We sell toys and gadgets under our own label to large retail chains, and settle prices with them every spring.
For next season we need a ready-to-fly camera quadcopter for beginners, to sell at about 40 euros.

1. Volume is 100,000 a year. Cost leaving the factory: 15 euros at most. The chains ask for a few per cent off each year, so a propeller guard must be able to follow as an accessory without new body tooling.
2. Propellers fitted, it goes into a box with 320 x 320 x 130 mm inside.
3. It weighs less than 250 g with its pack, the limit of the lightest class.
4. It flies for 15 minutes on an average of 18 W or less, from a 3.7 V lithium pack. Our transport approval covers no other voltage.
5. The motors last 300 flights.
6. It holds its place hands-off indoors.
7. It sends live pictures to a phone. The pilot can turn the view from level to straight down, also on the ground.
8. It notices obstacles on all four sides.
9. The pack changes without tools, can't connect upside down, and stands a 50 N push or pull. Spare packs charge by themselves from our 5 V USB micro-B leads within 4 hours.
10. It stands a landing on one side at ten times its weight, straight down or sideways, and survives a propeller touching furniture.
11. One control on the craft cuts the motors even if the software hangs.
12. Lights can be seen from below at dusk.

The maker has a toolroom, plastics moulding, pressing, die casting, CNC machining, thermoforming, painting and circuit board assembly, and buys from the usual motor, cell, optics, connector, spring and fastener suppliers.

The designer's answer:

**Eighteen watts sets the rotors**

The power limit is the hard one. Hover power goes as weight to the power 1.5 and falls with propeller diameter, so I want a light craft with large, slow propellers. I budget 150 g. The 250 g limit then leaves 100 g, so guards can stay an add-on.

With 139.8 mm propellers I estimate a hover at 6,300 rpm and 4 mN·m each. The shafts take 4 x 0.004 x 660 = 10.6 W, and the whole craft about 4.5 A, or 3.7 x 4.5 = 16.7 W. With 120 mm propellers the total would be about 19 W, which is too much. The motors stand on a 145 mm square, so neighbouring discs clear each other by 5.2 mm and the swept square is 284.8 mm.

That already fits the box, which settles the arms. Folding arms would need four hinges and locks, and motor wires that flex. They would save space that nobody asked for, at a cost that a 15 euro product can't carry. The arms are fixed and part of the body.

A brushed motor is cheaper, but it needs a gear to swing so large a propeller slowly, and its brushes wear. I buy 1504 brushless outrunners of 3,000 rpm/V and drive the propellers directly. One gives 60 / (2π x 3,000) = 3.2 mN·m/A, so the 8 mN·m peak takes 2.5 A, within its 5 A rating. At 8,500 rpm it needs 2.8 V plus 0.5 V for its resistance, which a 3.7 V cell gives. Thrust is then (8,500 / 6,300)² = 1.8 times hover. As the cell nears 3.3 V that margin shrinks.

A rigid propeller that hits a chair passes the blow to the shaft. Each blade here turns on a 2.5 mm pin, 5 mm from the shaft, and swings about 50 degrees either way. A blade of about 0.85 g, with its centre 29 mm out, pulls about 20 N at 8,500 rpm, and that straightens it. Blades are polypropylene. The hub base and cap are nylon for the pins, and two M1.6 screws hold them on the motor.

**One shell carries everything**

I could hang the parts on a central plate and cover it, but the plate would add weight and the covers would still be needed. Instead the lower ABS shell is the frame and the upper one closes it. At this volume both are injection moulded, with 0.95 mm skins. They part at a stepped seam 74 mm above the floor. All screw wells open downwards, so they come out with the mould's own opening. Eight collars take the upper shell's bosses before the lip meets, and twelve screws close the seam.

A separate tab sits trapped in the seam at the end of each arm. Each has a slot, 3 mm wide and 3.6 mm high under the upper shell's edge, for a guard: one frame round the craft, with four pegs that spring in from outside. With plain blanks, the shells would have to be opened before a guard could go on. A knock of 15 N on one cheek of a slot puts 15 N x 1.8 mm on a 0.9 mm³ root, or 30 MPa, and ABS yields near 42. At the cheek's top, 2.7 mm up, it would be 45 MPa, so the guard's pegs must be shaped to bear lower down. Another socket would change only the tab, not the shell moulds.

Two polypropylene skids stand on an 86 mm track. Ten times the weight is 15 N. Sideways on one rail, that gives 7.5 N a leg and about 19 MPa at the worst place, 28 mm up, against a yield near 30. At 170 g, which the pieces may reach, it is about 22 MPa. Straight down, a leg's lean of 4.8 mm bends it far less.

**A pack that takes a shove**

Fifteen minutes at 18 W is 4.5 Wh. A 1,800 mAh cell holds 6.7 Wh, so a flight uses two thirds of it. The cell lies in a case that slides in from the rear under a moulded bay. The charger is inside the case, so a spare pack needs only a USB lead. At 580 mA the cell fills in 1,800 / 580 = 3.1 hours plus the taper, about 3.5 in all.

Loose wires and a plug would be cheaper than a sliding contact, but beginners pull on wires. Four gold-plated brass blades hang from the main board instead, two a pole. At 12 A full throttle each carries 6 A, and the socket is rated at 7. The mouth is T-shaped, so a pack put in upside down stops 17 mm short, before a blade touches.

The 50 N goes into four bosses under the bay. Standing free about 17 mm above the belly, each would see 12.5 N x 17 mm on a 4.5 mm³ root, or 47 MPa, and ABS yields near 42. So a web ties each boss to the nearest shell screw's tube.

**Looking down and looking round**

A three-axis gimbal is out at this price, and a pushrod from a servo in the belly adds joints with play. I put a 2 g servo inside the camera head, with its output held in one yoke, so that the head turns round its own servo. A 10 g head even 10 mm out of balance needs 1 mN·m, and the servo gives 10. The tilt axis is 30 mm above the floor. The head's lowest corner swings at 21.8 mm, so it clears the floor by 8 mm at its worst angle.

For obstacles, four sensors in the arms would need four boards and four leads. One board on the roof does it with four infrared emitters and a receiver beside each. It must see over the propellers: the blades reach 97.6 mm and the hub caps 100.5, so a neck lifts the eyes to 107.8. The cover is black polycarbonate that passes infrared. An opaque hood over each emitter keeps its light from reaching the receivers inside.

A downward optical flow camera and a barometer hold the craft in place. The bought video module lies in the belly, its warm side over seven vent slots. A light under each arm shines through a clear polycarbonate lens.

The main board carries the flight controller and a motor driver on each of four wings. It sits on silicone grommets above the bay. The power button works a chip that opens both power switches, with no software between. On the upper shell, behind the sensor, the button would be only 17 mm from the rear propellers' sweep. So it stands on top of the sensor cover, 29 mm from the sweep and 117.5 - 97.6 = 19.9 mm above the blades. Its switch is on the sensor board. There it is the craft's highest point, and a bump on a ceiling could press it and drop the craft. So the chip ignores presses shorter than 0.1 s. At full throttle the craft pushes up with about 0.8 x 1.5 N = 1.2 N, and the switch needs 2 N, but rotors pull harder close under a ceiling, so that is to be tested.

**Leads and assembly**

Three phase wires run from each motor through two clips in its arm to a keyed plug. Signal plugs have two, three, five or six ways, so a larger one can't enter a smaller socket. The sensor's five-way plug, which also carries the button's wire, goes in last, when only its own socket is free. The camera ribbon and servo lead leave the head in a slack loop and enter a slot in the belly.

Lights, video module and flow camera go into the lower shell first. The camera head follows from below, then bay, motors and main board from above. The button goes into the sensor's cover ahead of the sensor board. The sensor is built onto the upper shell, which is plugged in, lowered and screwed from below. Skids and propellers go on after the body is shut, so a broken one comes off without opening the body.

**Against the brief**

- Cost: not costed, so the limit of 15 euros isn't shown to be kept. Bought parts, mouldings and assembly must be priced before release. Fixed arms, one servo, one main board and one sensor board serve it. The 62 screws work against it.
- Guard later: met for the tooling, by the sockets in the separate tabs. Every craft has them from the start, so a guard also fits one already sold, with its shells shut. The guard's hold in them is to be tested with the guard.
- Box: met, 284.8 x 284.8 x 117.5 mm in 320 x 320 x 130 mm.
- Mass: met at the 150 g budget. The pieces may add up to about 170 g, still under 250.
- 18 W: missed. I estimate 16.7 W at 150 g, but at 170 g it would be about 20 W, so the first craft must be weighed. The limit allows 150 x (18 / 16.7)^(2/3) = 158 g, so before release at least 12 g must come out. Where it comes from has to be worked out. The two shells weigh about 44 g, but thinner skins must still fill in the mould and leave a sound seam. The cell weighs 32 g, but a smaller one must still give 4.5 Wh with some to spare. Even 158 g only just reaches 18 W, so the power in hover must then be measured.
- 15 minutes: met by the energy sum, as even 20 W takes only 5 of the 6.7 Wh; to be flown. The pack is a single 3.7 V cell, as the transport approval demands.
- 300 flights: to be tested.
- Holding its place: to be tested.
- Live pictures: to be tested.
- View: met, 0 to 90 degrees, also on the ground.
- Obstacles: four sides covered; range to be tested.
- Pack: toolless change and keying met; the 50 N is to be tested on mouldings. Charging should take about 3.5 hours, to be tested. It draws 0.6 A, and a plain USB 2.0 port need only give 0.5 A, so the buyer must be asked what the leads plug into. The USB socket is blocked while the pack is in the craft, so packs charge outside it, by themselves as the brief asks.
- Landing: the skids hold by calculation; their seats in the shell are to be tested. Propeller strike: to be tested.
- Stop: met by the hardware switch. The button stands about 20 mm above the blades and 29 mm from their sweep. Reaching for it with the rotors turning still takes care, and the hand should come from above. For beginners that hazard stays open: whether they need the guard from the start is a question for the buyer, not yet answered. Whether a ceiling can press it in flight is to be tested.
- Lights: fitted; brightness to be tested.

The model doesn't have one change named above yet: it still has the 12 g that must come out.

design.py (build123d, millimetres) builds the pieces and their assembly, and ends with product, the parts list, where each made piece names the folder of its shop programs. Its other words: bodies: what moves as one, the first standing still; joins: how the copies of a body hold; joints: a tree, each at 0 in the pose drawn; after: joints that move first; holds_by: the pair that keeps a setting, or hand, or load; stops: copies that meet at the end of a range; followers: pushed along until they touch; cables: drawn only; order: each copy with the way it comes from, and how far; show: about six seconds of the product at work; comes_out: pulls right out; limbs: a latch, tab or flap that bends as part of its piece; yearly: how many are made in a year; spec: the ratings, loads, sizes and flows of such a product; drives: what moves each axis; tools: tool points with their payload; balances: it walks, flies, swims or balances. Part 1 of 3:

FILE: design.py
"""Camera quadcopter with fixed arms. The nose points to -y, the craft's left to +x."""

import functools
import math

from build123d import *


# ---- Mouldings and their screws
WALL = 1.0
SKIN_WALL = 0.95  # of the two shells
RIB = 0.95
DRAFT = 0.6
BIG, SMALL, MACHINE = 1.7, 1.4, 1.6  # thread-forming screws, and M1.6
PILOT = {BIG: 1.35, SMALL: 1.1}
CLEAR = {BIG: 1.9, SMALL: 1.6, MACHINE: 1.8}
BOSS = {BIG: 3.8, SMALL: 3.2}
TALL_BOSS = {BIG: 3.3, SMALL: 3}  # slimmer, as the draft thickens its root
HEAD = {BIG: (3.2, 1.4), SMALL: (2.7, 1.15), MACHINE: (3.2, 1.3)}  # across, high
WELL = {BIG: 3.5, SMALL: 3.0, MACHINE: 3.5}  # counterbores

# ---- Airframe. Heights are above the floor; "along" and "across" are measured on an arm from the craft's axis.
MOTOR_SQUARE = 145
ARM = MOTOR_SQUARE / math.sqrt(2)
ARM_ANGLES = {"front left": -45, "front right": -135, "rear right": 135, "rear left": 45}
SEAM = 74
POD_R = 15.8
# Sections of one flank, from the waist to the motor. Each runs from the arm's spine to the seam:
# spine along, seam along, seam across, top, its fullness, crease angle, bottom, its fullness, lean of the lower wall
FLANK = [
    (0, 24, 24, 96, 0.62, 11, 49.5, 0.80, 13),
    (9, 32, 18, 95, 0.62, 12, 49.5, 0.78, 13),
    (27, 42, 13.8, 92.5, 0.62, 13, 53, 0.72, 12),
    (46, 54, 11, 89, 0.60, 12, 60, 0.66, 8),
    (63, 66, 9.2, 85.8, 0.60, 7, 64.5, 0.64, 6),
    (76, 77, 8.4, 84, 0.60, 2, 65.8, 0.66, 4),
    (85, 85, 9.8, 84.2, 0.62, 0, 65, 0.72, 4),
    (93, 93, 13.3, 85.5, 0.66, 0, 64.2, 0.78, 4),
    (ARM, ARM, POD_R, 86.2, 0.68, 0, 64, 0.82, 4),
]
FLANK_STEPS = 3  # loft sections from one row to the next
LIP, LIP_PLAY, LIP_HIGH = 0.42, 0.14, 0.8  # step in the seam
SHELL_SCREWS = [(39.5, BIG, 80), (80, SMALL, 76), (ARM + 11.5, SMALL, SEAM - WALL)]  # along, size, top of its tube
SHELL_GRIP = 1.6  # under each head, to the top of its tube
COLLAR_HIGH, PILOT_PLAY = 2, 0.2  # collars on the tubes take the upper shell's bosses before the lip meets
CLIP_AT, CLIP_ACROSS, CLIP_FLOOR, PHASE_WIRE = (58, SHELL_SCREWS[1][0]), -4.8, 70, 1  # slots that keep the motor's wires below the seam
CHIN = [(52.5, 33, -28, 4), (64, 49, -30, 6)]  # the brow over the camera: z, wide, front, corner radius
CHIN_BACK = -16
PAD_AT, PAD_LONG, PAD_WIDE, PAD_PROUD, DIMPLE_D, DIMPLE_FLOOR = 70.5, 9.5, 8.5, 0.35, 3.4, 84.1
TAB_WIDE, TAB_LOW, TAB_HIGH, TAB_BACK, TAB_GAP = 7.5, 72.5, 80, 13.5, 0.9
TAB_SHOULDER, TAB_NECK, GUARD_SLOT = 77.3, 6.3, 3
SPRUE_D, SPRUE_Y, SPRUE_TOP = 3, -2, 94.6  # stubs of the two shells' sprues

# ---- Skids
SOCKET_XY, SOCKET_D, SOCKET_Z = 35, 15.5, 55.5
TRACK = 86
LEG = [(6.3, 0, 36.2, 4.2, 4.6), (14, 0.3, 36.1, 4.4, 4.8), (28, 1.4, 35.8, 5, 5.3), (42, 3.1, 35.4, 6.2, 6.2), (54, 4.8, SOCKET_XY, 7.6, 7.4)]  # z, inward, y, wide, long
SKID_CHANNEL = [2.5, 2.4, 2.3, 2.6, 4]  # its width at each of those heights, least where a knock bends the leg most
SKID_WEB, TOE, TOE_Y = 1.4, (0.6, 7), 27.5
SKID_PEG, SKID_PEG_HIGH = (4.2, 3.6), 5
SKID_PEG_X, SKID_SCREW_X = TRACK / 2 - LEG[-1][1], 31.8

# ---- Motors: 1504 outrunners; heights from the mounting face
MOTOR_Z, MOTOR_PCD, MOTOR_GRIP = 81.5, 11, 2
MOTOR_SCREWS = [Rot(0, 0, angle) * Pos(MOTOR_PCD / 2, 0) for angle in (60, 180, 300)]
FLANGE_D, FLANGE_HIGH, FLANGE_LOBE, TUBE_D, TUBE_HIGH = 15, 2.2, 5, 6.2, 8.4
SEAT_PEG_D, SEAT_PEG_HIGH = 1.2, 1.7  # two pegs centre the flange, a third keys into its notch
SEAT_PEG_R, KEY_R = (FLANGE_D + SEAT_PEG_D) / 2 + 0.1, FLANGE_D / 2 - 0.1
DRIVE_R, DRIVE_D = 5.5, 3  # two holes in the bell, for the hub's dogs
BEARING = (2, 5, 2.5)  # MR52: bore, outside, width
SHAFT_D = BEARING[0]
STATOR_D, STATOR_LOW, STATOR_HIGH, COIL_R, SLOTS, POLES = 15, 4, 4, 5.4, 9, 12
TOOTH, COIL_BUILD = 1.4, 0.75
BELL_D, BELL_LOW, BELL_TOP, BELL_WALL, BELL_PLATE = 18.5, 3.8, 11.4, 0.5, 2
FLUX_RING_TOP, BELL_SPIGOT, BELL_WEB, BELL_WINDOW = 8.9, 0.6, 0.7, 4
BELL_SHOULDER, END_PLAY = 2.8, 0.05  # it meets the upper bearing's inner ring only
MOTOR_HOLE = 19.8

# ---- Propellers; heights from the top of the bell
HUB_D, HUB_PLATE, HUB_ROOF, HUB_EDGE, HUB_CROWN = 17.4, 1, 4.8, 6.7, 7.6
PIVOT_R, PIVOT_WELL, EYE_D, EYE_PLAY = 5, 3.5, 7.4, 0.1
PIVOT_D, PIVOT_TOP, DOG_HIGH = 2.5, 5.9, 1.5
HUB_SCREW_R, HUB_SCREW_SEAT, CHEEK_ANGLE = 5.3, 6.05, 55
PROP_D = 139.8
# Blade sections: radius, leading edge y and z, trailing edge y and z, edge thickness, camber
BLADE = [
    (7.8, 2.2, 3.0, -2.2, 2.8, 2.8, 0.1),
    (9.6, 3.6, 3.7, -3.9, 2.1, 1.6, 0.3),
    (11.6, 4.6, 4.1, -7.2, 0.8, 0.9, 0.6),
    (14.5, 5.2, 4.3, -10.2, -0.2, 0.7, 0.8),
    (19, 5.9, 4.4, -11.5, -0.6, 0.6, 0.8),
    (26, 6.4, 4.4, -10.4, -0.1, 0.6, 0.7),
    (34, 6.4, 4.4, -8.8, 0.6, 0.6, 0.6),
    (43, 5.9, 4.4, -7.2, 1.4, 0.6, 0.55),
    (52, 5.0, 4.4, -5.8, 2.1, 0.6, 0.5),
    (60, 3.9, 4.4, -4.5, 2.7, 0.6, 0.4),
    (65, 3.0, 4.3, -3.5, 3.1, 0.6, 0.35),
    (68, 2.0, 4.2, -2.5, 3.4, 0.6, 0.3),
    (69.4, 1.0, 4.0, -1.5, 3.6, 0.6, 0.2),
    (PROP_D / 2, 0.2, 3.9, -0.7, 3.75, 0.6, 0.05),
]
FOLD_LEAD, FOLD_TRAIL = 52, 47  # a blade's swing to the cheeks of the cap
ROTORS = {"front left": (-1, 50, (-6, 7)), "front right": (1, 142, (0, 0)), "rear right": (-1, 52, (1, -1)), "rear left": (1, 136, (-2, 2))}

# ---- Arm lights
LIGHT_AT, LIGHT_SEAT, LIGHT_SCREW = 65.5, 69.5, 8.2
LENS, LENS_FLANGE, LENS_DEEP, LENS_WALL = (9.4, 4.8), (11.6, 7), 5.4, 1.15
LIGHT_BOARD, LIGHT_BOARD_SHIFT, LIGHT_PADS = (20, 5, 0.8), 0.8, (-7.6, 1.2)
LIGHT_BACK = LIGHT_SEAT + LENS_WALL + LIGHT_BOARD[2]

# ---- Battery and its bay
CELL = (30, 52, 10)  # 103052 pouch
CELL_FRONT = -16.5
CASE_WIDE, CASE_FRONT, CASE_BACK, CASE_HIGH, CASE_WALL, CASE_R = 32.4, -25, 38, 11.85, 1.05, 2
CASE_Z, CASE_FLOOR, CASE_CHAMFER, LID_THICK = 59.8, 1.05, 0.8, 0.95
PACK_BOARD, PACK_BOARD_Y, CELL_LEADS = (29.4, 10.4, 0.8), -19, (3.2, -2.6)  # its parts face the nose
PACK_BOARD_FACE = PACK_BOARD_Y - PACK_BOARD[2]
KEEPER_HIGH, KEEPER_THICK, KEEPER_X, CHARGE_LIGHT_X = 1.2, 1.1, 7.2, -11.4
# Each latch lets go at about 5 N on its pad; the case's corner stops a hard pinch at 1.2% strain. The pack clicks home at about 15 N.
LATCH_ROOT, LATCH_X, LATCH_THICK, LATCH_TIP, LATCH_HIGH = 18, 17.5, 2.8, 55, 7.5
GRIP_FROM, GRIP_THICK, GRIP_RIBS, GRIP_LIP = 46, 2, (47.5, 50), 1.2  # behind the flanks of the rear arms
BARB_Y, BARB, BARB_RAMP, HOOK, OVERTRAVEL, LATCH_SWING = 37, 1, 6, 0.9, 0.6, 3.5
BAY_Z, BAY_HALF, BAY_MOUTH, BAY_BACK, BAY_DEEP, BAY_SIDE = 72.9, 16.4, 21.5, 39.5, 8.6, 5
BAY_WALL, BAY_ROOF, BAY_SCREWS, BAY_WINDOWS = 1.3, 1.1, [(22.5, -23.5), (24.8, 21.5)], [(-10, 17), (11.5, 22), (30.7, 6.4)]
BAY_STOP, BAY_PILOT, BAY_RIB_Y = CASE_FRONT - 0.1, 5.5, 25
BAY_WEB, BAY_WEB_TOP = 1.4, BAY_Z - 2  # webs that brace the bay's bosses, up to just below its collars
RAIL_X, RAIL_FROM, RAIL_TO, RAIL_Z = 13, -12, 31, CASE_Z - 0.1
GUIDE_FROM, GUIDE_TO, GUIDE_TOP, GUIDE_FLARE = 20, 27, 63.6, 30
# Blade connector, 2.5 pitch for 0.6 blades: two blades a pole hang from the main board and wipe into the pack's socket
CONTACT_PITCH, CONTACT_THICK, CONTACT_WIDE, CONTACT_Y, CONTACT_LOW = 2.5, 0.6, 3.8, -23.1, 67
CONTACT_XS = [CONTACT_PITCH * (k - 1.5) for k in range(4)]
TAIL, TAIL_PITCH, TAIL_HOLE = (0.8, 1.8), 2.4, 1.2  # solder tails
PACK_SOCKET, PACK_SOCKET_UP, PACK_SLOT = (11, 6, 5), 2.1, (4.9, 4.3)  # wide, high, deep; above the board's middle; each slot's height and depth

# ---- Main board and what lies under the battery
BOARD_Z, BOARD_THICK, BOARD_SQUARE, BOARD_WING, BOARD_TONGUES = 77.7, 0.8, 46, (36, 20), (12, 56)
BOARD_POST, POST_D, SPIGOT_D, BOARD_HOLE = (19.5, 7.5), 4.6, 2.9, 4
GROMMET_D, GROMMET_BORE, GROMMET_LIP = 5.4, 3, 1  # lips squeezed from 1.2
MOTOR_SOCKET, MOTOR_SOCKET_AT, MOTOR_PITCH, MOTOR_PLUG_TOP = (3.3, 6, 4.85), 33, 1.5, 5.8  # Molex Pico-SPOX, top entry
SOCKET_SH = (4.25, 2.9)  # JST SH side entry, 1.0 pitch: deep, high
SOCKET_MOUTHS = {"video": (-22.2, 0, 180), "sensor": (-3.9, -15.4, -90), "servo": (22.2, 0, 0)}  # x, y, heading
LIGHT_MOUTH = (35.2, 7)  # along and across each wing
AERIAL, AERIAL_D = [(20, 9, 0), (20, 9, 2.6), (31, 12, 2.6), (47.6, 8.8, -2)], 0.6  # a quarter wave, 31 long, out along the rear left arm and away from the cell
BUTTON_D, BUTTON_FLANGE, BUTTON_SEAT, BUTTON_TOP, BUTTON_TRAVEL = 4.2, 5.6, 11.2, 16.2, 0.25  # heights from the rim of the sensor's cover
BUTTON_FREE = 0.4  # it rests on the switch this far below its seat, so that no tolerance holds the switch down
BUTTON_Z = BUTTON_SEAT - BUTTON_FREE
BAROMETER_AT, BAROMETER_FOAM, BAROMETER_FOAM_R = (9.5, 3), (5, 5, 3), 0.5
SWITCH, PLUNGER_HIGH = (4.2, 2.8, 1.4), 1.9  # KMR2 tact switch
VIDEO, VIDEO_Y, VIDEO_Z, VIDEO_SCREW_X = (22, 20, 0.8), -8, 55.5, 8.6
VIDEO_SOCKETS, VIDEO_SOCKET_HIGH = [(16, 3.5, 8.2), (9, 3, 1.5)], 1.2  # for the camera's and the flow camera's ribbon: wide, deep, y
FLOW_Y, FLOW_Z, FLOW_BODY, FLOW_LENS = 15.5, 53.5, 6.5, 4.6
BELLY_SLOT, BELLY_SLOT_Y = (15, 3.6), 7  # passes the ribbon's 12.5 mm tail
VENT, VENT_Y, VENT_PITCH, VENTS = (1.8, 10), -15.5, 3.4, 7  # under the video module

# ---- Obstacle sensor
SENSOR_Y, SENSOR_SEAT = 5.2, 89
PLINTH, PLINTH_R, PLINTH_HIGH, PLINTH_DRAFT = (26, 28), 4.5, 11, 3
NECK_D, NECK_TOP, SCOOP_R, SCOOP_LOW = 20, 12.3, 14, 7.4
PLINTH_SCREW_X, SENSOR_SCREW_Y, CHIMNEY = 8.3, 5.2, (7.6, 3.6)  # the lead's plug passes the chimney
SENSOR_BOX, SENSOR_R, SENSOR_SEAM = (25, 29, 15.3), 2.2, 2.6
COVER_WALL = 1.05
SENSOR_Z = SENSOR_SEAT + NECK_TOP
SENSOR_BOARD, SENSOR_POST, SENSOR_LEAD_PITCH = (20.6, 24.6, 0.8), 4.5, 1.6
EYE_Z, EYE_RING, EYE_HOLE = 6.5, 4.2, 2.2
EMITTER, EMITTER_IN, HOOD_ROOM = (1.5, 2.3, 2.3), 1.8, (2.8, 2.9, 2.5)
HOOD_WALL, HOOD_PLAY = 0.9, 0.1
RECEIVER, RECEIVER_IN, RECEIVER_ASIDE = (2, 5.3, 3.65), 2.4, 6
EYE_UP = EYE_Z - SENSOR_POST - SENSOR_BOARD[2]

# ---- Camera. The head's pieces have Y up and Z forward, from the tilt axis.
TILT_Y, TILT_Z, TILT_RANGE = -13, 30, 90
HEAD_TOP, HEAD_BOTTOM, HEAD_WIDE, HEAD_CHIN, HEAD_R = 12.2, -17.5, 27, 23, 3.5
HEAD_FRONT, HEAD_BACK, HEAD_DRAFT = 12.6, 8.5, 1.5
BEZEL_THICK, BEZEL_WIDE, BEZEL_BAR, BEZEL_PEG_X = 1.2, 1.2, (-4.8, 2), 10.6
RECESS, RECESS_DRAFT, LENS_Y, LENS_RING, WINDOW = 2.8, 18, 2.8, 9, (6.6, 0.5)
HEAD_SCREWS, HEAD_GRIP, HEAD_FLOOR = [(-9.7, 8.9), (9.7, 8.9), (0, -14.55)], 2.1, 1.2
MODULE, MODULE_BACK, MODULE_LENS = 8, 4.6, 5.4
SERVO_X, SERVO_Y, SERVO_THICK, SERVO_EAR_X = (-8, 7.2), (-11.9, 4.1), 8.2, 5.25
SPLINE_D, SPLINE_ROOT, SPLINE_TEETH, SPLINE_X = 3.9, 3.4, 15, (8.8, 11.8)  # A15T servo spline
CRADLE_X, RIBBON_SLOT = 4.65, (14, 3.6)  # passes the ribbon's tail and the servo's plug
JOURNAL_D, JOURNAL_PLAY = 6.4, 0.25
RING_D, RING_FROM, RING_TO, KNUCKLE_D, KNUCKLE_TO = 17.4, 14, 19.5, 14.4, 24.5
YOKE_Z, YOKE_FOOT, YOKE_THICK, YOKE_SCREW_Y = 48.5, 2.4, 2, (0, 8)
YOKE_BOSS, YOKE_PILOT, YOKE_END = 4.4, 0.6, 3.6  # the belly's bosses enter each foot
YOKE_TOP = YOKE_Z + YOKE_PILOT

UP = (Align.CENTER, Align.CENTER, Align.MIN)
DOWN = (Align.CENTER, Align.CENTER, Align.MAX)
ARMS = [Rot(0, 0, angle) for angle in ARM_ANGLES.values()]


def tan(degrees):
    return math.tan(math.radians(degrees))


def on_arms(along, across=0, z=0):
    """The same place on each of the four arms."""
    return [arm * Pos(along, across, z) for arm in ARMS]


def corners(x, y):
    return [(sx * x, sy * y) for sy in (-1, 1) for sx in (-1, 1)]


def peg(d, tip, root, mode=Mode.ADD):
    """A drafted round feature, d across at the height tip and wider at the height root."""
    high = abs(root - tip)
    with Locations(Plane((0, 0, tip), x_dir=(0, 1, 0), z_dir=(0, 0, root - tip))):
        Cone(d / 2, d / 2 + high * tan(DRAFT), high, align=UP, mode=mode)


def rod(d, low, high, mode=Mode.ADD):
    with Locations((0, 0, min(low, high))):
        Cylinder(d / 2, abs(high - low), align=UP, mode=mode)


def bore(d, low, high):
    rod(d, low, high, Mode.SUBTRACT)


def pin(d, root, tip, lead_in=0.3):
    """A round pin with a chamfered tip."""
    with Locations(Plane((0, 0, root), x_dir=(0, 1, 0), z_dir=(0, 0, tip - root))):
        Cylinder(d / 2, abs(tip - root) - lead_in, align=UP)
        with Locations((0, 0, abs(tip - root))):
            Cone(d / 2, d / 2 - lead_in, lead_in, align=DOWN)


def seat(d, mouth, floor, lead_in=0.3):
    """A round hole with a chamfered mouth."""
    with Locations(Plane((0, 0, mouth), x_dir=(0, 1, 0), z_dir=(0, 0, floor - mouth))):
        Cylinder(d / 2, abs(floor - mouth), align=UP, mode=Mode.SUBTRACT)
        Cone(d / 2 + lead_in, d / 2, lead_in, align=UP, mode=Mode.SUBTRACT)


def pilot(size, mouth, floor, mode=Mode.SUBTRACT):
    """A cored hole for a thread-forming screw."""
    peg(PILOT[size] - 0.1, floor, mouth, mode)


def cored_boss(size, mouth, root):
    """A screw boss whose hole runs its whole length, so that it pulls no sink in the skin that it hangs from."""
    peg(TALL_BOSS[size], mouth, root)
    peg(PILOT[size] + 0.05 - 2 * abs(root - mouth) * tan(DRAFT), root, mouth, Mode.SUBTRACT)


def drafted(outline, root, tip, mode=Mode.ADD, draft=DRAFT):
    """Extrudes a sketch from the height root to the height tip, narrowing by the draft."""
    prisms = []
    for face in outline.faces():
        wide = face.outer_wire()
        narrow = wide.offset_2d(-abs(tip - root) * tan(draft), Kind.INTERSECTION)
        prisms.append(Solid.make_loft([Pos(0, 0, root) * wide, Pos(0, 0, tip) * narrow], ruled=True))
    add(prisms, mode=mode)


def plan(wide, long, radius=0, at=((0, 0),)):
    """A sketch of rectangles, with round corners if a radius is given."""
    with BuildSketch(mode=Mode.PRIVATE) as sketch:
        with Locations(*at):
            RectangleRounded(wide, long, radius) if radius else Rectangle(wide, long)
    return sketch.sketch


def oval(size, grow=0, at=((0, 0),)):
    with BuildSketch(mode=Mode.PRIVATE) as sketch:
        with Locations(*at):
            SlotOverall(size[0] + 2 * grow, size[1] + 2 * grow)
    return sketch.sketch


def straight(outline, low, high, mode=Mode.ADD):
    extrude(Pos(0, 0, low) * outline, high - low, dir=(0, 0, 1), mode=mode)


# ---------------------------------------------------------------- The skin

@functools.cache
def flank_stations():
    """FLANK at even steps on a smooth curve, each row with the direction that points inward from the seam."""
    last = len(FLANK) - 1
    rates = [[0] * len(row) for row in FLANK]
    rates[0][:4] = 2, 7, -7, -0.3  # square to the plane between two arms
    rates[last][:2] = 10, 10  # tangent to the round end of the pod
    for _ in range(20):
        for k in range(1, last):
            rates[k] = [(3 * (b - a) - p - q) / 4 for a, b, p, q in zip(FLANK[k - 1], FLANK[k + 1], rates[k - 1], rates[k + 1])]
    stations = []
    for i in range(last * FLANK_STEPS + 1):
        k = min(i // FLANK_STEPS, last - 1)
        t = i / FLANK_STEPS - k
        cubics = [(a, p, 3 * (b - a) - 2 * p - q, 2 * (a - b) + p + q) for a, b, p, q in zip(FLANK[k], FLANK[k + 1], rates[k], rates[k + 1])]
        along, across = (c1 + 2 * c2 * t + 3 * c3 * t * t for _, c1, c2, c3 in cubics[1:3])
        stations.append(([c0 + c1 * t + c2 * t * t + c3 * t ** 3 for c0, c1, c2, c3 in cubics], Vector(across, -along).normalized()))
    return stations


def flank_section(row, inward, side, inset, shift):
    """The curve from the seam to the spine, above the seam (side 1) or below it (-1)."""
    spine, along, across, top, top_full, crease, bottom, bottom_full, lean = row
    z, full, slope, lean = (top, top_full, max(crease, 0), 2) if side > 0 else (bottom, bottom_full + shift / (10 + 3 * lean), 0, lean)  # fuller under a raised rim, for an even wall
    edge = Vector(along, across, SEAM + shift) + inward * inset
    crown = Vector(spine, 0, z - side * inset * math.hypot(1, tan(slope)))
    run = Vector(edge.X - spine, edge.Y)
    reach = run.length - abs(crown.Z - edge.Z) * tan(lean)
    shoulder = crown + run.normalized() * reach - Vector(0, 0, reach * tan(slope))
    return Edge.make_bezier(edge, edge + (shoulder - edge) * full, crown + (shoulder - crown) * full, crown)


@functools.cache
def skin(side, inset=0.0, shift=0.0):
    """The solid body above or below the seam: eight lofted flanks and four round pod ends. inset gives the room inside, shift moves its rim."""
    sections = [flank_section(row, inward, side, inset, shift) for row, inward in flank_stations()]
    flank = Shell.make_loft([Wire([section]) for section in sections]).face()
    pod_end = Face.revolve(sections[-1], 180, Axis((ARM, 0, 0), (0, 0, -1)))
    hull = Shell([face.rotate(Axis.Z, angle) for angle in ARM_ANGLES.values() for face in (flank, flank.mirror(Plane.XZ), pod_end)])
    rim = Wire([edge for edge in hull.edges() if edge.length > 1 and all(abs((edge @ k).Z - SEAM - shift) < 0.001 for k in (0, 0.5, 1))])
    return Solid(Shell([*hull.faces(), Face(rim)])).fix()


def seam_outline(inset):
    return Pos(0, 0, -SEAM) * skin(1, inset).faces().filter_by(GeomType.PLANE)[0]


def tab_notches(low, high):
    """Openings for the pod tabs, between two heights."""
    with BuildPart(mode=Mode.PRIVATE) as notches:
        drafted(plan(5, TAB_WIDE + 0.4, at=on_arms(ARM + TAB_BACK + 2.35)), low, high)
    return notches.part


def sensor_pocket():
    with BuildPart(mode=Mode.PRIVATE) as pocket:
        grow = 0.3 + 2 * 9 * tan(1)
        drafted(plan(PLINTH[0] + grow, PLINTH[1] + grow, PLINTH_R + grow / 2, [(0, SENSOR_Y)]), SENSOR_SEAT + 9, SENSOR_SEAT, draft=1)
    return pocket.part


@functools.cache
def make_upper_shell():
    top = FLANK[0][3] + 1
    with BuildPart() as fittings:
        for along, size, tube_top in SHELL_SCREWS:
            with Locations(*on_arms(along)):
                cored_boss(size, max(tube_top, SEAM), top)
        drafted(plan(PLINTH[0] + 2.6, PLINTH[1] + 2.6, PLINTH_R + 1.3, [(0, SENSOR_Y)]), top, SENSOR_SEAT - WALL, draft=1)
        with Locations(*on_arms(PAD_AT)):
            peg(DIMPLE_D + 2, DIMPLE_FLOOR - WALL, top)
    with BuildPart() as room:
        add(skin(1, SKIN_WALL, LIP_HIGH / 2))
        straight(seam_outline(LIP), SEAM - 1, SEAM + LIP_HIGH + 0.1)
        add(fittings.part, mode=Mode.SUBTRACT)
    with BuildPart() as pads:
        with BuildSketch(Plane.XY.offset(SEAM + 5)):
            with Locations(*on_arms(PAD_AT)):
                with Locations(((PAD_WIDE - PAD_LONG) / 2, 0)):
                    Circle(PAD_WIDE / 2)
                    Rectangle(PAD_LONG - PAD_WIDE / 2, PAD_WIDE, align=(Align.MIN, Align.CENTER))
        extrude(amount=12)
        add(skin(1, -PAD_PROUD), mode=Mode.INTERSECT)
    with BuildPart() as shell:
        add(skin(1))
        add(pads.part)
        add(room.part, mode=Mode.SUBTRACT)
        add([sensor_pocket(), tab_notches(SEAM - 1, TAB_HIGH + TAB_GAP)], mode=Mode.SUBTRACT)
        with Locations((0, SPRUE_Y)):
            peg(SPRUE_D - 0.3, SPRUE_TOP, SENSOR_SEAT)
        with BuildPart(mode=Mode.SUBTRACT):
            with Locations(*on_arms(ARM)):
                rod(MOTOR_HOLE, MOTOR_Z, top)
            with Locations(*on_arms(PAD_AT)):
                rod(DIMPLE_D, DIMPLE_FLOOR, top)
            with Locations((-PLINTH_SCREW_X, SENSOR_Y), (PLINTH_SCREW_X, SENSOR_Y)):
                rod(CLEAR[BIG], SENSOR_SEAT - 2, SENSOR_SEAT + 1)
            straight(plan(*CHIMNEY, 1, [(0, SENSOR_Y)]), SENSOR_SEAT - 2, SENSOR_SEAT + 1)
    return shell.part


def motor_screw_spots():
    return [pod * screw for pod in on_arms(ARM) for screw in MOTOR_SCREWS]


def yoke_screw_spots():
    return [(x, y) for x in (RAIL_X, -RAIL_X) for y in YOKE_SCREW_Y]


def bay_screw_spots():
    return [(side * x, y) for x, y in BAY_SCREWS for side in (-1, 1)]


def battery_way(grow=0):
    """The plan of the pack's way below its latches: straight over the rails, and flared at the mouth."""
    half, wide = BAY_HALF + 0.1 + grow, BAY_MOUTH + BAY_WALL + grow
    bend = GUIDE_TO - grow * tan(GUIDE_FLARE / 2)
    with BuildSketch(mode=Mode.PRIVATE) as way:
        Polygon((0, RAIL_FROM - 1), (half, RAIL_FROM - 1), (half, bend), (wide, bend + (wide - half) / tan(GUIDE_FLARE)), (wide, LATCH_TIP), (0, LATCH_TIP), align=None)
        mirror(about=Plane.YZ)
    return way.sketch


def battery_notch():
    """A T-shaped mouth, which keys the pack: upside down, its latches strike the guides 17 mm short of home, before a blade touches."""
    with BuildPart(mode=Mode.PRIVATE) as notch:
        drafted(plan(2 * (BAY_MOUTH + BAY_WALL + 0.4), 30, at=[(0, GUIDE_FROM + 14)]), SEAM + 2, GUIDE_TOP)
        drafted(battery_way(), GUIDE_TOP + 1, RAIL_Z)
    return notch.part


@functools.cache
def chin(inset=0.0):
    with BuildPart(mode=Mode.PRIVATE) as brow:
        loft([Pos(0, 0, z + inset) * plan(wide - 2.4 * inset, CHIN_BACK - front - 2 * inset, radius - inset, [(0, (CHIN_BACK + front) / 2 - inset * tan(10))]) for z, wide, front, radius in CHIN], ruled=True)
        fillet(brow.edges().group_by(Axis.Z)[0], 1.6 - inset)
    return brow.part


def lower_openings():
    """What is cored into the lower shell from below: screw wells, skid seats and windows."""
    low = YOKE_Z - 1
    with BuildPart(mode=Mode.PRIVATE) as openings:
        for along, size, tube_top in SHELL_SCREWS:
            with Locations(*on_arms(along)):
                peg(WELL[size], tube_top - SHELL_GRIP, SOCKET_Z - 2)
        with Locations(*motor_screw_spots()):
            peg(WELL[MACHINE], MOTOR_Z - MOTOR_GRIP, FLANK[-1][6] - 1)
        with Locations(*bay_screw_spots()):  # cores out the bay's bosses below their screws
            peg(TALL_BOSS[BIG] - 1.7, BAY_Z - BAY_PILOT - WALL, low)
        with Locations(*corners(SKID_SCREW_X, SOCKET_XY)):
            pilot(BIG, SOCKET_Z - 0.5, SOCKET_Z + 5.5, Mode.ADD)
        drafted(plan(SKID_PEG[0] + 0.25, SKID_PEG[1] + 0.25, 0.9, corners(SKID_PEG_X, SOCKET_XY)), SOCKET_Z - 1, SOCKET_Z + SKID_PEG_HIGH + 0.3)
        with Locations(*yoke_screw_spots()):
            pilot(BIG, YOKE_Z - 0.5, YOKE_Z + 5.5, Mode.ADD)
        drafted(oval(LENS, 0.2, on_arms(LIGHT_AT)), LIGHT_SEAT - 9, LIGHT_SEAT + 0.5)
        with Locations((0, FLOW_Y)):
            rod(FLOW_LENS + 0.3, low, FLOW_Z + 0.1)
    return openings.part


def tube_d(size, tube_top):
    """Across a shell screw's tube; those that rise above the seam are wide enough for a collar."""
    return (TALL_BOSS[size] + PILOT_PLAY if tube_top > SEAM else WELL[size]) + 2 * RIB - 0.1


@functools.cache
def make_lower_shell():
    low = YOKE_Z - 1
    with BuildPart() as guides:  # they steer the pack's nose in and hold its tail
        drafted(battery_way(RIB + 0.1), low, GUIDE_TOP + 0.3)
        drafted(battery_way(-0.1), GUIDE_TOP + 1, low, Mode.SUBTRACT)
        split(bisect_by=Plane.XZ.offset(-GUIDE_FROM), keep=Keep.BOTTOM)
    with BuildSketch() as bay_webs:  # they lead the pack's push and pull from each boss into the nearest shell screw's tube
        tube_xy = SHELL_SCREWS[0][0] / math.sqrt(2)
        for boss, tube in zip(bay_screw_spots(), corners(tube_xy, tube_xy)):
            SlotCenterPoint((Vector(boss) + Vector(tube)) / 2, tube, BAY_WEB)
    with BuildPart() as fittings:
        for along, size, tube_top in SHELL_SCREWS:
            with Locations(*on_arms(along)):
                peg(tube_d(size, tube_top), tube_top + COLLAR_HIGH * (tube_top > SEAM), low)
        drafted(plan(5, 4.2, at=on_arms(SHELL_SCREWS[-1][0] + 2.5)), low, SHELL_SCREWS[-1][2])
        with Locations(*bay_screw_spots()):
            peg(TALL_BOSS[BIG], BAY_Z, low)
        drafted(bay_webs.sketch, low, BAY_WEB_TOP)
        for start, end in zip((RAIL_FROM, RAIL_TO), YOKE_SCREW_Y):  # the battery's rails, with a gap for the cables
            drafted(plan(RIB + 0.25, abs(end - start), at=[(x, (start + end) / 2) for x in (-RAIL_X, RAIL_X)]), low, RAIL_Z + 0.3)
        with Locations(Location((0, YOKE_SCREW_Y[0], RAIL_Z - 0.8), (-15, 0, 0))):  # ramps on the front rails
            Box(2 * RAIL_X + 4, 8, 2, align=UP, mode=Mode.SUBTRACT)
        add(guides.part)
        for along, inner in zip(CLIP_AT, (CLIP_ACROSS + PHASE_WIRE / 2 + RIB + 0.1, -2)):
            drafted(plan(RIB + 0.2, 9, at=on_arms(along, inner - 4.5)), FLANK[-1][6] - 2, SEAM - 0.1)
            drafted(plan(3, PHASE_WIRE + 0.1, at=on_arms(along, CLIP_ACROSS)), SEAM, CLIP_FLOOR, Mode.SUBTRACT)
        with Locations(*yoke_screw_spots()):
            peg(BOSS[BIG], YOKE_Z + 6.5, low)
        with Locations((-VIDEO_SCREW_X, VIDEO_Y), (VIDEO_SCREW_X, VIDEO_Y)):
            peg(BOSS[SMALL], VIDEO_Z, low)
        drafted(plan(FLOW_BODY + 2.3, FLOW_BODY + 2.3, 1, [(0, FLOW_Y)]), low, FLOW_Z + 1.5)
        drafted(plan(SKID_PEG[0] + 2.2, SKID_PEG[1] + 2.2, 1.8, corners(SKID_PEG_X, SOCKET_XY)), SOCKET_Z, SOCKET_Z + SKID_PEG_HIGH + 1.3)
        drafted(plan(SKID_PEG_X - SKID_SCREW_X + 5, RIB + 0.45, at=corners((SKID_PEG_X + SKID_SCREW_X + 5) / 2, SOCKET_XY)), SOCKET_Z, SOCKET_Z + 6)
        with Locations(*corners(SKID_SCREW_X, SOCKET_XY)):
            peg(BOSS[BIG], SOCKET_Z + 6.5, SOCKET_Z)
        drafted(oval(LENS, 1.2, on_arms(LIGHT_AT)), LIGHT_SEAT - 9, LIGHT_SEAT)
        with Locations(*on_arms(LIGHT_AT + LIGHT_SCREW)):
            peg(BOSS[SMALL], LIGHT_SEAT + LENS_WALL, SOCKET_Z)
        drafted(plan(3, 2.4, at=on_arms(LIGHT_AT + LIGHT_SCREW - 2)), SOCKET_Z, LIGHT_SEAT - 0.5)
    with BuildPart() as towers:  # motor seats
        floor = FLANK[-1][6] + WALL / 2
        for spot in motor_screw_spots():  # a web from each tube to the middle of its pod
            drafted(plan(MOTOR_PCD / 2, RIB + 0.3, at=[spot * Pos(-MOTOR_PCD / 4 - 0.2, 0)]), floor, MOTOR_Z - 11)
        with Locations(*motor_screw_spots()):
            peg(WELL[MACHINE] + 2 * RIB - 0.1, MOTOR_Z, floor + 0.3)
        with Locations(*[pod * screw * Pos(SEAT_PEG_R - MOTOR_PCD / 2, 0) for pod in on_arms(ARM) for screw in MOTOR_SCREWS[::2]]):
            peg(SEAT_PEG_D, MOTOR_Z, floor + 0.8)
            pin(SEAT_PEG_D, MOTOR_Z, MOTOR_Z + SEAT_PEG_HIGH)
        with Locations(*on_arms(ARM - KEY_R)):
            pin(SEAT_PEG_D, MOTOR_Z, MOTOR_Z + SEAT_PEG_HIGH)
    with BuildPart() as collars:  # the inner tubes rise above the seam, which keeps the upper shell's bosses short
        for along, size, tube_top in SHELL_SCREWS[:2]:
            with Locations(*on_arms(along)):
                peg(tube_d(size, tube_top), tube_top + COLLAR_HIGH, SEAM)
                seat(TALL_BOSS[size] + PILOT_PLAY, tube_top + COLLAR_HIGH, tube_top, 0.5)
    with BuildPart() as room:
        add(skin(-1, SKIN_WALL, LIP_HIGH + 0.15))
        add(chin(SKIN_WALL))
        with Locations(*corners(SOCKET_XY, SOCKET_XY)):
            peg(SOCKET_D - 2 * SKIN_WALL, SOCKET_Z + WALL, SEAM - 5)
        add(fittings.part, mode=Mode.SUBTRACT)
    with BuildPart() as shell:
        add(skin(-1))
        add(chin())
        straight(seam_outline(LIP + LIP_PLAY), SEAM - 0.3, SEAM + LIP_HIGH)
        with BuildPart():
            with Locations(*corners(SOCKET_XY, SOCKET_XY)):
                peg(SOCKET_D, SOCKET_Z, SEAM - 5)
            with Locations(*yoke_screw_spots()):
                peg(YOKE_BOSS, YOKE_Z, YOKE_Z + 4)
            with Locations((0, SPRUE_Y)):
                peg(SPRUE_D, YOKE_Z, FLANK[0][6] + WALL / 2)
        add(room.part, mode=Mode.SUBTRACT)
        add([towers.part, collars.part])
        add(lower_openings(), mode=Mode.SUBTRACT)
        with BuildPart(mode=Mode.SUBTRACT):
            add(tab_notches(SEAM + 2, TAB_LOW - 0.1))
            add(battery_notch())
            for along, size, tube_top in SHELL_SCREWS:
                with Locations(*on_arms(along)):
                    rod(CLEAR[size], tube_top - SHELL_GRIP - 1, tube_top + 1)
            with Locations(*motor_screw_spots()):
                rod(CLEAR[MACHINE], MOTOR_Z - 3, MOTOR_Z + 1)
            with Locations(*bay_screw_spots()):
                pilot(BIG, BAY_Z, BAY_Z - BAY_PILOT, Mode.ADD)
            with Locations((-VIDEO_SCREW_X, VIDEO_Y), (VIDEO_SCREW_X, VIDEO_Y)):
                rod(PILOT[SMALL], VIDEO_Z - 3.9, VIDEO_Z + 1)
            with Locations(*on_arms(LIGHT_AT + LIGHT_SCREW)):
                rod(PILOT[SMALL], LIGHT_SEAT - 2.9, LIGHT_SEAT + 2)
            straight(plan(FLOW_BODY + 0.2, FLOW_BODY + 0.2, at=[(0, FLOW_Y)]), FLOW_Z, FLOW_Z + 3)
            straight(oval(BELLY_SLOT, at=[(0, BELLY_SLOT_Y)]), low, FLOW_Z)
            straight(plan(*VENT, 0.7, [((k - VENTS // 2) * VENT_PITCH, VENT_Y) for k in range(VENTS)]), low, CASE_Z - 2)
    return shell.part


def make_pod_tab():
    """Socket for a propeller guard's peg, closed above by the upper shell; the pod's screw passes through its tongue. Origin: the motor's axis at the seam."""
    screw_x = SHELL_SCREWS[-1][0] - ARM
    with BuildPart() as tab:
        with BuildSketch(Plane.XZ):
            with BuildLine():
                Polyline((POD_R - 0.6, TAB_HIGH - SEAM), (0, TAB_HIGH - SEAM), (0, TAB_LOW - SEAM), (POD_R + 0.1, TAB_LOW - SEAM), (POD_R + 0.1, 0))
                TangentArc((POD_R + 0.1, 0), (POD_R - 0.6, TAB_HIGH - SEAM), tangent=(-0.02, 1))
            make_face()
        revolve(axis=Axis.Z)
        drafted(plan(5, TAB_WIDE + 0.1, at=[(TAB_BACK + 2.5, 0)]), TAB_LOW - SEAM, TAB_HIGH - SEAM, Mode.INTERSECT)
        straight(plan(6, 2, at=[(TAB_BACK + 2, side * (TAB_NECK / 2 + 1)) for side in (-1, 1)]), TAB_SHOULDER - SEAM, TAB_HIGH - SEAM, Mode.SUBTRACT)
        drafted(plan(6, GUARD_SLOT, at=[(TAB_BACK + 2, 0)]), TAB_HIGH + 0.1 - SEAM, TAB_SHOULDER - SEAM, Mode.SUBTRACT)  # open at the top, so that it comes out with the mould
        straight(plan(5.4, 4.4, 1, [(screw_x + 0.7, 0)]), -WALL, 0)
        with Locations((screw_x, 0)):
            bore(CLEAR[SMALL], -2, 1)
    return tab.part


def leg_section(wide, long, channel=SKID_CHANNEL[0]):
    """Rounded section of a skid, with the channel on its inner side."""
    with BuildSketch(mode=Mode.PRIVATE) as section:
        RectangleRounded(wide, long, 0.31 * wide)
        mouth, floor, deep = channel / 2, channel / 2 - 0.3, wide - SKID_WEB
        Polygon((-wide, -mouth), (-wide / 2, -mouth), (deep - wide / 2, -floor), (deep - wide / 2, floor), (-wide / 2, mouth), (-wide, mouth), align=None, mode=Mode.SUBTRACT)
    return section.sketch


def make_skid():
    """Origin: the floor under the middle of the rail; +X is outboard."""
    knee_z, _, knee_y, rail_wide, rail_high = LEG[0]
    top_z, inward, top_y, top_wide, top_long = LEG[-1]
    bend = knee_z - rail_high / 2
    screw_x = SKID_SCREW_X - TRACK / 2
    with BuildPart() as skid:
        loft([Pos(-x, y, z) * leg_section(wide, long, channel) for (z, x, y, wide, long), channel in zip(LEG, SKID_CHANNEL)])
        revolve(Pos(0, knee_y, knee_z) * leg_section(rail_wide, rail_high), Axis((0, knee_y - bend, knee_z), (-1, 0, 0)), 90)
        extrude(Pos(0, 0, rail_high / 2) * Rot(-90, 0, 0) * leg_section(rail_wide, rail_high), knee_y - bend, dir=(0, 1, 0))
        straight(plan(rail_wide / 2 + TOE[0], TOE[1], 0.5, [(-rail_wide / 4 - TOE[0] / 2, TOE_Y)]), 0.05, 0.95)  # toe
        with BuildSketch(Plane.XY.offset(top_z)):  # foot plate and its lug
            with Locations((-inward, top_y)):
                RectangleRounded(top_wide + 0.6, top_long + 0.6, 2.6)
            SlotCenterPoint((screw_x / 2 - inward / 2, top_y), (screw_x, top_y), 4.6)
        extrude(amount=SOCKET_Z - top_z)
        drafted(plan(*SKID_PEG, 0.9, [(-inward, top_y)]), SOCKET_Z, SOCKET_Z + SKID_PEG_HIGH)
        chamfer(skid.edges().group_by(Axis.Z)[-1], 0.4)
        with Locations((screw_x, top_y)):
            bore(CLEAR[BIG], top_z, SOCKET_Z)
        mirror(about=Plane.XZ)
    return skid.part


# ---------------------------------------------------------------- Motor (bought)

def make_motor_base():
    with BuildPart() as base:
        pin(FLANGE_D, FLANGE_HIGH, 0)
        straight(plan(MOTOR_PCD, FLANGE_LOBE, at=MOTOR_SCREWS), 0, FLANGE_HIGH, Mode.INTERSECT)  # a lobe for each screw, open to the coils between them
        with Locations((-KEY_R, 0)):  # keying notch, under the leads
            bore(SEAT_PEG_D + 0.15, 0, FLANGE_HIGH)
        rod(TUBE_D, 0, TUBE_HIGH)
        bore(BEARING[1] - 0.8, 0, TUBE_HIGH)
        bore(BEARING[1], 0, BEARING[2])
        bore(BEARING[1], TUBE_HIGH - BEARING[2], TUBE_HIGH)
        with Locations(*MOTOR_SCREWS):
            bore(MACHINE, 0, FLANGE_HIGH)
    return base.part


def make_motor_stator():
    with BuildPart() as stator:
        with BuildSketch(Plane.XY.offset(STATOR_LOW)):
            Circle(STATOR_D / 2)
            Circle(STATOR_D / 2 - 0.6, mode=Mode.SUBTRACT)
            with PolarLocations(STATOR_D / 2, SLOTS, 180 / SLOTS):
                Rectangle(2, 1.2, mode=Mode.SUBTRACT)
            with PolarLocations(STATOR_D / 2 - 2.3, SLOTS):
                Rectangle(4, TOOTH)
            Circle(TUBE_D / 2 + 0.8)
            Circle(TUBE_D / 2, mode=Mode.SUBTRACT)
        extrude(amount=STATOR_HIGH)
    return stator.part


def make_motor_winding():
    """Nine coils and the ring of wire that links them."""
    middle = STATOR_LOW + STATOR_HIGH / 2
    with BuildPart() as winding:
        with Locations((0, 0, middle)):
            with PolarLocations(COIL_R, SLOTS):
                Box(2.5, TOOTH + 2 * COIL_BUILD, STATOR_HIGH + 1.3)
                Box(2.5, TOOTH, STATOR_HIGH, mode=Mode.SUBTRACT)
        with Locations((0, 0, STATOR_LOW - 0.65)):
            Torus(COIL_R, 0.4)
    return winding.part


def make_motor_bearing():
    with BuildPart() as bearing:
        rod(BEARING[1], 0, BEARING[2])
        bore(BEARING[0], 0, BEARING[2])
    return bearing.part


def make_motor_flux_ring():
    """The plated steel can, which closes the magnets' circuit behind them."""
    with BuildPart() as ring:
        rod(BELL_D, BELL_LOW, FLUX_RING_TOP)
        bore(BELL_D - 2 * BELL_WALL, BELL_LOW, FLUX_RING_TOP)
    return ring.part


def make_motor_bell():
    """The cap on the flux ring. A bar takes the hub's screws, and a shoulder keeps it off the coils when the hub is pushed down."""
    inside, underside = BELL_D - 2 * BELL_WALL, BELL_TOP - BELL_PLATE
    with BuildPart() as bell:
        rod(BELL_D, FLUX_RING_TOP, BELL_TOP)
        chamfer(bell.edges().group_by(Axis.Z)[-1], 0.4)
        rod(inside, FLUX_RING_TOP - BELL_SPIGOT, FLUX_RING_TOP)
        bore(inside - 0.8, BELL_LOW, BELL_TOP - BELL_WEB)
        straight(oval((2 * HUB_SCREW_R + 2 * MACHINE, 2 * MACHINE), at=[Rot(0, 0, 90)]), underside, BELL_TOP)
        rod(BELL_SHOULDER, TUBE_HIGH + END_PLAY, underside)
        with PolarLocations(DRIVE_R, 4, 45):
            bore(BELL_WINDOW, BELL_LOW, BELL_TOP)
        bore(SHAFT_D, BELL_LOW, BELL_TOP)
        with Locations((0, -HUB_SCREW_R), (0, HUB_SCREW_R)):
            bore(MACHINE, BELL_LOW, BELL_TOP)
        with PolarLocations(DRIVE_R, 2):
            bore(DRIVE_D, BELL_LOW, BELL_TOP)
    return bell.part


def make_motor_magnets():
    outside = BELL_D - 2 * BELL_WALL
    with BuildPart() as magnets:
        rod(outside, STATOR_LOW - 0.2, STATOR_LOW + STATOR_HIGH + 0.2)
        bore(STATOR_D + 0.5, 0, BELL_TOP)
        with PolarLocations(STATOR_D / 2, POLES):
            Box(2, 0.8, BELL_TOP, align=UP, mode=Mode.SUBTRACT)
    return magnets.part


def make_motor_shaft():
    """The shaft with its retaining clip."""
    with BuildPart() as shaft:
        rod(SHAFT_D, -1.2, BELL_TOP + HUB_CROWN - 0.7)
        chamfer(shaft.edges().filter_by(GeomType.CIRCLE), 0.3)
        rod(SHAFT_D + 1.4, -END_PLAY - 0.4, -END_PLAY)
    return shaft.part


# ---------------------------------------------------------------- Propeller

def make_hub_base():
    """Plate with the blades' pivot pins above, and two dogs below that clock it to the bell and carry the torque."""
    with BuildPart() as base:
        rod(HUB_D, 0, HUB_PLATE)
        with PolarLocations(PIVOT_R, 2):
            pin(PIVOT_D, HUB_PLATE, PIVOT_TOP)
        with PolarLocations(DRIVE_R, 2):
            pin(DRIVE_D - 0.12, 0, -DOG_HIGH, 0.4)
        seat(SHAFT_D + 0.1, 0, HUB_PLATE)
        with PolarLocations(HUB_SCREW_R, 2, 90):
            bore(CLEAR[MACHINE], 0, HUB_PLATE)
    return base.part

def make_hub_cap():
    """Domed cap that holds the tips of the pivot pins, with two cheeks that take the screws and end the blades' swing."""
    with BuildSketch() as cheeks:
        Circle(HUB_D / 2)
        with PolarLocations(PIVOT_R, 2):
            Circle(EYE_D / 2 + 0.2, mode=Mode.SUBTRACT)
            for side in (-1, 1):
                Rectangle(HUB_D, EYE_D + 0.4, side * CHEEK_ANGLE, align=(Align.MIN, Align.CENTER), mode=Mode.SUBTRACT)
            Rectangle(HUB_D, EYE_D, align=(Align.MIN, Align.CENTER), mode=Mode.SUBTRACT)
        Rectangle(HUB_D, 4.6, mode=Mode.SUBTRACT)
    with BuildPart() as cap:
        with BuildSketch(Plane.XZ):
            with BuildLine():
                Polyline((0, HUB_CROWN), (0, HUB_ROOF), (HUB_D / 2, HUB_ROOF), (HUB_D / 2, HUB_EDGE - 0.5), (HUB_D / 2 - 0.5, HUB_EDGE))
                TangentArc((0, HUB_CROWN), (HUB_D / 2 - 0.5, HUB_EDGE), tangent=(1, 0))
            make_face()
        revolve(axis=Axis.Z)
        drafted(cheeks.sketch, HUB_ROOF, HUB_PLATE)
        with PolarLocations(PIVOT_R, 2):
            bore(PIVOT_D + 0.1, HUB_ROOF, HUB_CROWN)
            bore(PIVOT_WELL, PIVOT_TOP, HUB_CROWN)
        with PolarLocations(HUB_SCREW_R, 2, 90):
            bore(WELL[MACHINE], HUB_SCREW_SEAT, HUB_CROWN)
            bore(CLEAR[MACHINE], 0, HUB_CROWN)
        bore(SHAFT_D + 0.1, 0, HUB_CROWN)
        bore(3.8, HUB_CROWN - 0.8, HUB_CROWN)
    return cap.part


def blade_section(radius, lead_y, lead_z, trail_y, trail_z, edge, camber):
    """A flat-bottomed aerofoil."""
    lead, trail, half = Vector(radius - PIVOT_R, lead_y, lead_z), Vector(radius - PIVOT_R, trail_y, trail_z), Vector(0, 0, edge / 2)
    crest = (lead + trail) / 2 + half + Vector(0, 0, camber)
    back = Edge.make_bezier(lead + half, crest + (lead - trail) * 0.15 + Vector(0, 0, camber), trail + half)
    return Face(Wire([back, Edge.make_line(trail + half, trail - half), Edge.make_line(trail - half, lead - half), Edge.make_line(lead - half, lead + half)]))


@functools.cache
def make_blade_b():
    """The anticlockwise blade. Origin: its pivot, at the top of the bell."""
    with BuildPart() as blade:
        loft([blade_section(*row) for row in BLADE])
        rod(EYE_D, HUB_PLATE + EYE_PLAY, HUB_ROOF - EYE_PLAY)
        bore(PIVOT_D + 0.2, 0, HUB_ROOF)
    return blade.part


def make_blade_a():
    """The clockwise blade."""
    with BuildPart() as blade:
        add(mirror(make_blade_b(), Plane.XZ, mode=Mode.PRIVATE))
    return blade.part


# ---------------------------------------------------------------- Lights

def make_light_lens():
    with BuildPart() as lens:
        drafted(oval(LENS), 0, -LENS_DEEP)
        fillet(lens.edges().group_by(Axis.Z)[0], 1.2)
        straight(oval(LENS_FLANGE), 0, LENS_WALL)
        drafted(oval(LENS, -LENS_WALL), LENS_WALL, LENS_WALL + 0.2 - LENS_DEEP, Mode.SUBTRACT)
    return lens.part


def make_light_board():
    """Parts on +Z; it is fitted face down."""
    with BuildPart() as board:
        straight(plan(*LIGHT_BOARD[:2], 1, [(LIGHT_BOARD_SHIFT, 0)]), 0, LIGHT_BOARD[2])
        with Locations((LIGHT_SCREW, 0)):
            bore(CLEAR[SMALL], 0, LIGHT_BOARD[2])
    return board.part


# ---------------------------------------------------------------- Battery

def case_plan(inset=0):
    return plan(CASE_WIDE - 2 * inset, CASE_BACK - CASE_FRONT - 2 * inset, CASE_R - inset, [(0, (CASE_FRONT + CASE_BACK) / 2)])


def board_keepers():
    """The ribs in tray and lid that hold the battery's board against the push and pull of the blades."""
    reach = 0.1 + KEEPER_THICK / 2
    return plan(2.4, KEEPER_THICK, at=[(x, y) for x in (-KEEPER_X, KEEPER_X) for y in (PACK_BOARD_Y + reach, PACK_BOARD_FACE - reach)])


def tray_windows():
    socket_low = CASE_FLOOR + PACK_BOARD[1] / 2 + PACK_SOCKET_UP - PACK_SOCKET[1] / 2
    with BuildPart(mode=Mode.PRIVATE) as windows:
        drafted(plan(PACK_SOCKET[0] + 0.4, 2.6, at=[(0, CASE_FRONT)]), CASE_HIGH + 1, socket_low - 0.1)
        drafted(plan(3.4, 2.6, at=[(CHARGE_LIGHT_X, CASE_FRONT)]), CASE_HIGH + 1, CASE_HIGH - 3)  # for the charging lights
        drafted(plan(2.6, 3.4, at=[(CASE_WIDE / 2, PACK_BOARD_FACE - 1.3)]), CASE_HIGH + 1, 1.7)  # for the USB micro-B socket
    return windows.part


def make_battery_tray():
    half, outer, grip = CASE_WIDE / 2, LATCH_X + LATCH_THICK, LATCH_X + GRIP_THICK
    root = LATCH_ROOT - LATCH_THICK - 0.4
    with BuildSketch() as latches:
        Polygon((half - 0.5, root), (outer - 1, root), (outer, root + 1.2), (outer, BARB_Y - BARB_RAMP - 0.4), (outer + BARB, BARB_Y - 0.4), (outer + BARB, BARB_Y), (outer, BARB_Y),
                (outer, BAY_BACK + 1), (grip, GRIP_FROM), *[point for y in GRIP_RIBS for point in ((grip, y - 0.7), (grip + 0.4, y), (grip, y + 0.7))],
                (grip, LATCH_TIP - 1.8), (grip + GRIP_LIP, LATCH_TIP - 1.1), (grip + GRIP_LIP, LATCH_TIP), (LATCH_X, LATCH_TIP),
                (LATCH_X, LATCH_ROOT + 0.4), (LATCH_X - 0.4, LATCH_ROOT), (half - 0.5, LATCH_ROOT), align=None)
        mirror(about=Plane.YZ)
    with BuildPart() as room:
        drafted(case_plan(CASE_WALL), CASE_HIGH, CASE_FLOOR)
        chamfer(room.edges().group_by(Axis.Z)[0], 0.3)
    with BuildPart() as tray:
        drafted(case_plan(), CASE_HIGH, 0)
        chamfer(tray.edges().group_by(Axis.Z)[0], CASE_CHAMFER)
        add(room.part, mode=Mode.SUBTRACT)
        drafted(latches.sketch, CASE_HIGH, CASE_HIGH - LATCH_HIGH)
        straight(board_keepers(), CASE_FLOOR / 2, CASE_FLOOR + KEEPER_HIGH)
        add(tray_windows(), mode=Mode.SUBTRACT)
    return tray.part


def make_battery_lid():
    with BuildPart() as lid:
        straight(case_plan(), 0, LID_THICK)
        chamfer(lid.edges().group_by(Axis.Z)[-1], 0.5)
        straight(plan(CASE_WIDE - 2 * CASE_R - 0.6, KEEPER_THICK, at=[(0, CASE_BACK - CASE_WALL - 0.15 - KEEPER_THICK / 2)]), -KEEPER_HIGH, 0)
        straight(board_keepers(), -KEEPER_HIGH, 0)
        chamfer(lid.edges().group_by(Axis.Z)[0], 0.25)
        straight(plan(PACK_SOCKET[0] - 0.6, 2 * (PACK_SLOT[1] + 0.2), 0.6, [(0, CASE_FRONT)]), 0, LID_THICK, Mode.SUBTRACT)  # the blades' way
    return lid.part


def make_cell():
    with BuildPart() as cell:
        Box(*CELL, align=(Align.CENTER, Align.MIN, Align.MIN))
        fillet(cell.edges().filter_by(Axis.Y), 2)
    return cell.part


def make_battery_board():
    with BuildPart() as board:
        straight(plan(*PACK_BOARD[:2], 0.5), 0, PACK_BOARD[2])
    return board.part


def make_battery_socket():
    """Origin: the middle of its back, on the board."""
    wide, high, deep = PACK_SOCKET
    fork, mouth = CONTACT_THICK / 2 + 0.01, CONTACT_PITCH / 2 - 0.3
    with BuildPart() as socket:
        Box(wide, high, deep, align=UP)
        with BuildSketch(Plane.XZ.offset(-high / 2)):
            with Locations(*[(x, deep) for x in CONTACT_XS]):
                Polygon((-mouth, 0), (-fork, -1.2), (-fork, -PACK_SLOT[1]), (fork, -PACK_SLOT[1]), (fork, -1.2), (mouth, 0), align=None)
        extrude(amount=PACK_SLOT[0], dir=(0, -1, 0), mode=Mode.SUBTRACT)
    return socket.part


def make_battery_bay():
    """Roof and side walls of the bay, with the main board's posts. Origin: the underside of the roof."""
    outer, mouth, step = BAY_HALF + BAY_WALL, BAY_MOUTH + BAY_WALL, LATCH_ROOT - LATCH_THICK - 1
    front, lip, catch_from = BAY_STOP - BAY_WALL, BAY_BACK - 2.5, BARB_Y - BARB_RAMP - 2
    catch_x, catch_y = LATCH_X + LATCH_THICK + BARB - HOOK, BARB_Y + OVERTRAVEL - (CASE_FRONT - BAY_STOP)
    spigot_top = BOARD_Z + BOARD_THICK + GROMMET_LIP - BAY_Z
    with BuildSketch() as sides:
        Polygon((BAY_HALF - 5, front), (outer, front), (outer, step - 2.6), (outer + 0.9, step - BAY_WALL), (mouth, step - BAY_WALL), (mouth, catch_from + 1), (BAY_MOUTH, catch_from + 1), (BAY_MOUTH, step), (BAY_HALF + 1.2, step),
                (BAY_HALF, step - 2.1), (BAY_HALF, BAY_STOP), (BAY_HALF - 5, BAY_STOP), align=None)
        mirror(about=Plane.YZ)
    with BuildSketch() as catches:
        Polygon((BAY_MOUTH, catch_from), (mouth, catch_from), (mouth, BAY_BACK), (catch_x + 0.7, BAY_BACK), (catch_x, BAY_BACK - 1.2), (catch_x, catch_y), (BAY_MOUTH, catch_y), align=None)
        mirror(about=Plane.YZ)
    with BuildPart() as bay:
        with BuildSketch():
            Polygon((0, front), (outer, front), (outer, step - 2.6), (mouth, step - 2.6), (mouth, BAY_BACK), (BAY_HALF + 3, BAY_BACK), (BAY_HALF - 3, lip), (0, lip), align=None)
            for x, y in BAY_SCREWS:  # ears for the screws and the posts
                SlotCenterPoint((x - 4, y), (x, y), 5.4)
                SlotCenterPoint((BOARD_POST[0] - 2, math.copysign(BOARD_POST[1], y)), (BOARD_POST[0], math.copysign(BOARD_POST[1], y)), 5.4)
            mirror(about=Plane.YZ)
            for y, long in BAY_WINDOWS:
                with Locations((0, y)):
                    RectangleRounded(2 * RAIL_X + 2, long, 2, mode=Mode.SUBTRACT)
            with Locations(*[(x, CONTACT_Y) for x in CONTACT_XS]):  # slots that steady the blades
                Rectangle(CONTACT_THICK + 0.5, CONTACT_WIDE + 0.4, mode=Mode.SUBTRACT)
        extrude(amount=BAY_ROOF)
        chamfer([edge for edge in bay.edges().group_by(Axis.Z)[0] if edge.center().Y >= lip - 0.01 and abs(edge.center().X) < BAY_HALF + 1], 0.5)
        drafted(sides.sketch, 0, -BAY_SIDE, draft=0.5)
        drafted(catches.sketch, 0, -BAY_DEEP, draft=0.5)
        with Locations(*bay_screw_spots()[::3]):  # two collars locate it on the shell's bosses
            rod(TALL_BOSS[BIG] + PILOT_PLAY + 2.2, -1.5, 0)
            seat(TALL_BOSS[BIG] + PILOT_PLAY, -1.5, 0)
        with Locations(*corners(*BOARD_POST)):
            peg(POST_D, BOARD_Z - GROMMET_LIP - BAY_Z, BAY_ROOF)
            peg(SPIGOT_D, spigot_top, BOARD_Z - GROMMET_LIP - BAY_Z)
            pilot(SMALL, spigot_top, BAY_ROOF)
        drafted(plan(2 * mouth - 1, 1.2, at=[(0, BAY_RIB_Y)]), BAY_ROOF, BOARD_Z - 0.7 - BAY_Z)  # stiffens the roof near the catches
        with Locations(*bay_screw_spots()):
            bore(CLEAR[BIG], 0, BAY_ROOF)
    return bay.part


def contact_outline():
    """The blade, with two tails that stand through the main board."""
    half, low = CONTACT_WIDE / 2, CONTACT_LOW - BOARD_Z
    tails = [(x + dx, y) for x in (TAIL_PITCH / 2, -TAIL_PITCH / 2) for dx, y in ((TAIL[0] / 2, 0), (TAIL[0] / 2, TAIL[1]), (-TAIL[0] / 2, TAIL[1]), (-TAIL[0] / 2, 0))]
    return [(-half, 0), (-half, low + 0.8), (0.8 - half, low), (half - 0.8, low), (half, low + 0.8), (half, 0), *tails]


def make_battery_contact():
    """Stamped blade. Origin: the middle of its shoulder, on one face."""
    with BuildPart() as contact:
        with BuildSketch():
            Polygon(*contact_outline(), align=None)
        extrude(amount=CONTACT_THICK)
    return contact.part


# ---------------------------------------------------------------- Main board and its fittings

def main_board_outline():
    with BuildSketch(mode=Mode.PRIVATE) as outline:
        Rectangle(BOARD_SQUARE, BOARD_SQUARE)
        with PolarLocations(BOARD_WING[0] / 2, 4, 45):
            Rectangle(*BOARD_WING)
        Rectangle(*BOARD_TONGUES)
        fillet(outline.vertices(), 1)
    return outline.sketch


def tail_spots():
    return [(x, CONTACT_Y + side * TAIL_PITCH / 2) for x in CONTACT_XS for side in (-1, 1)]
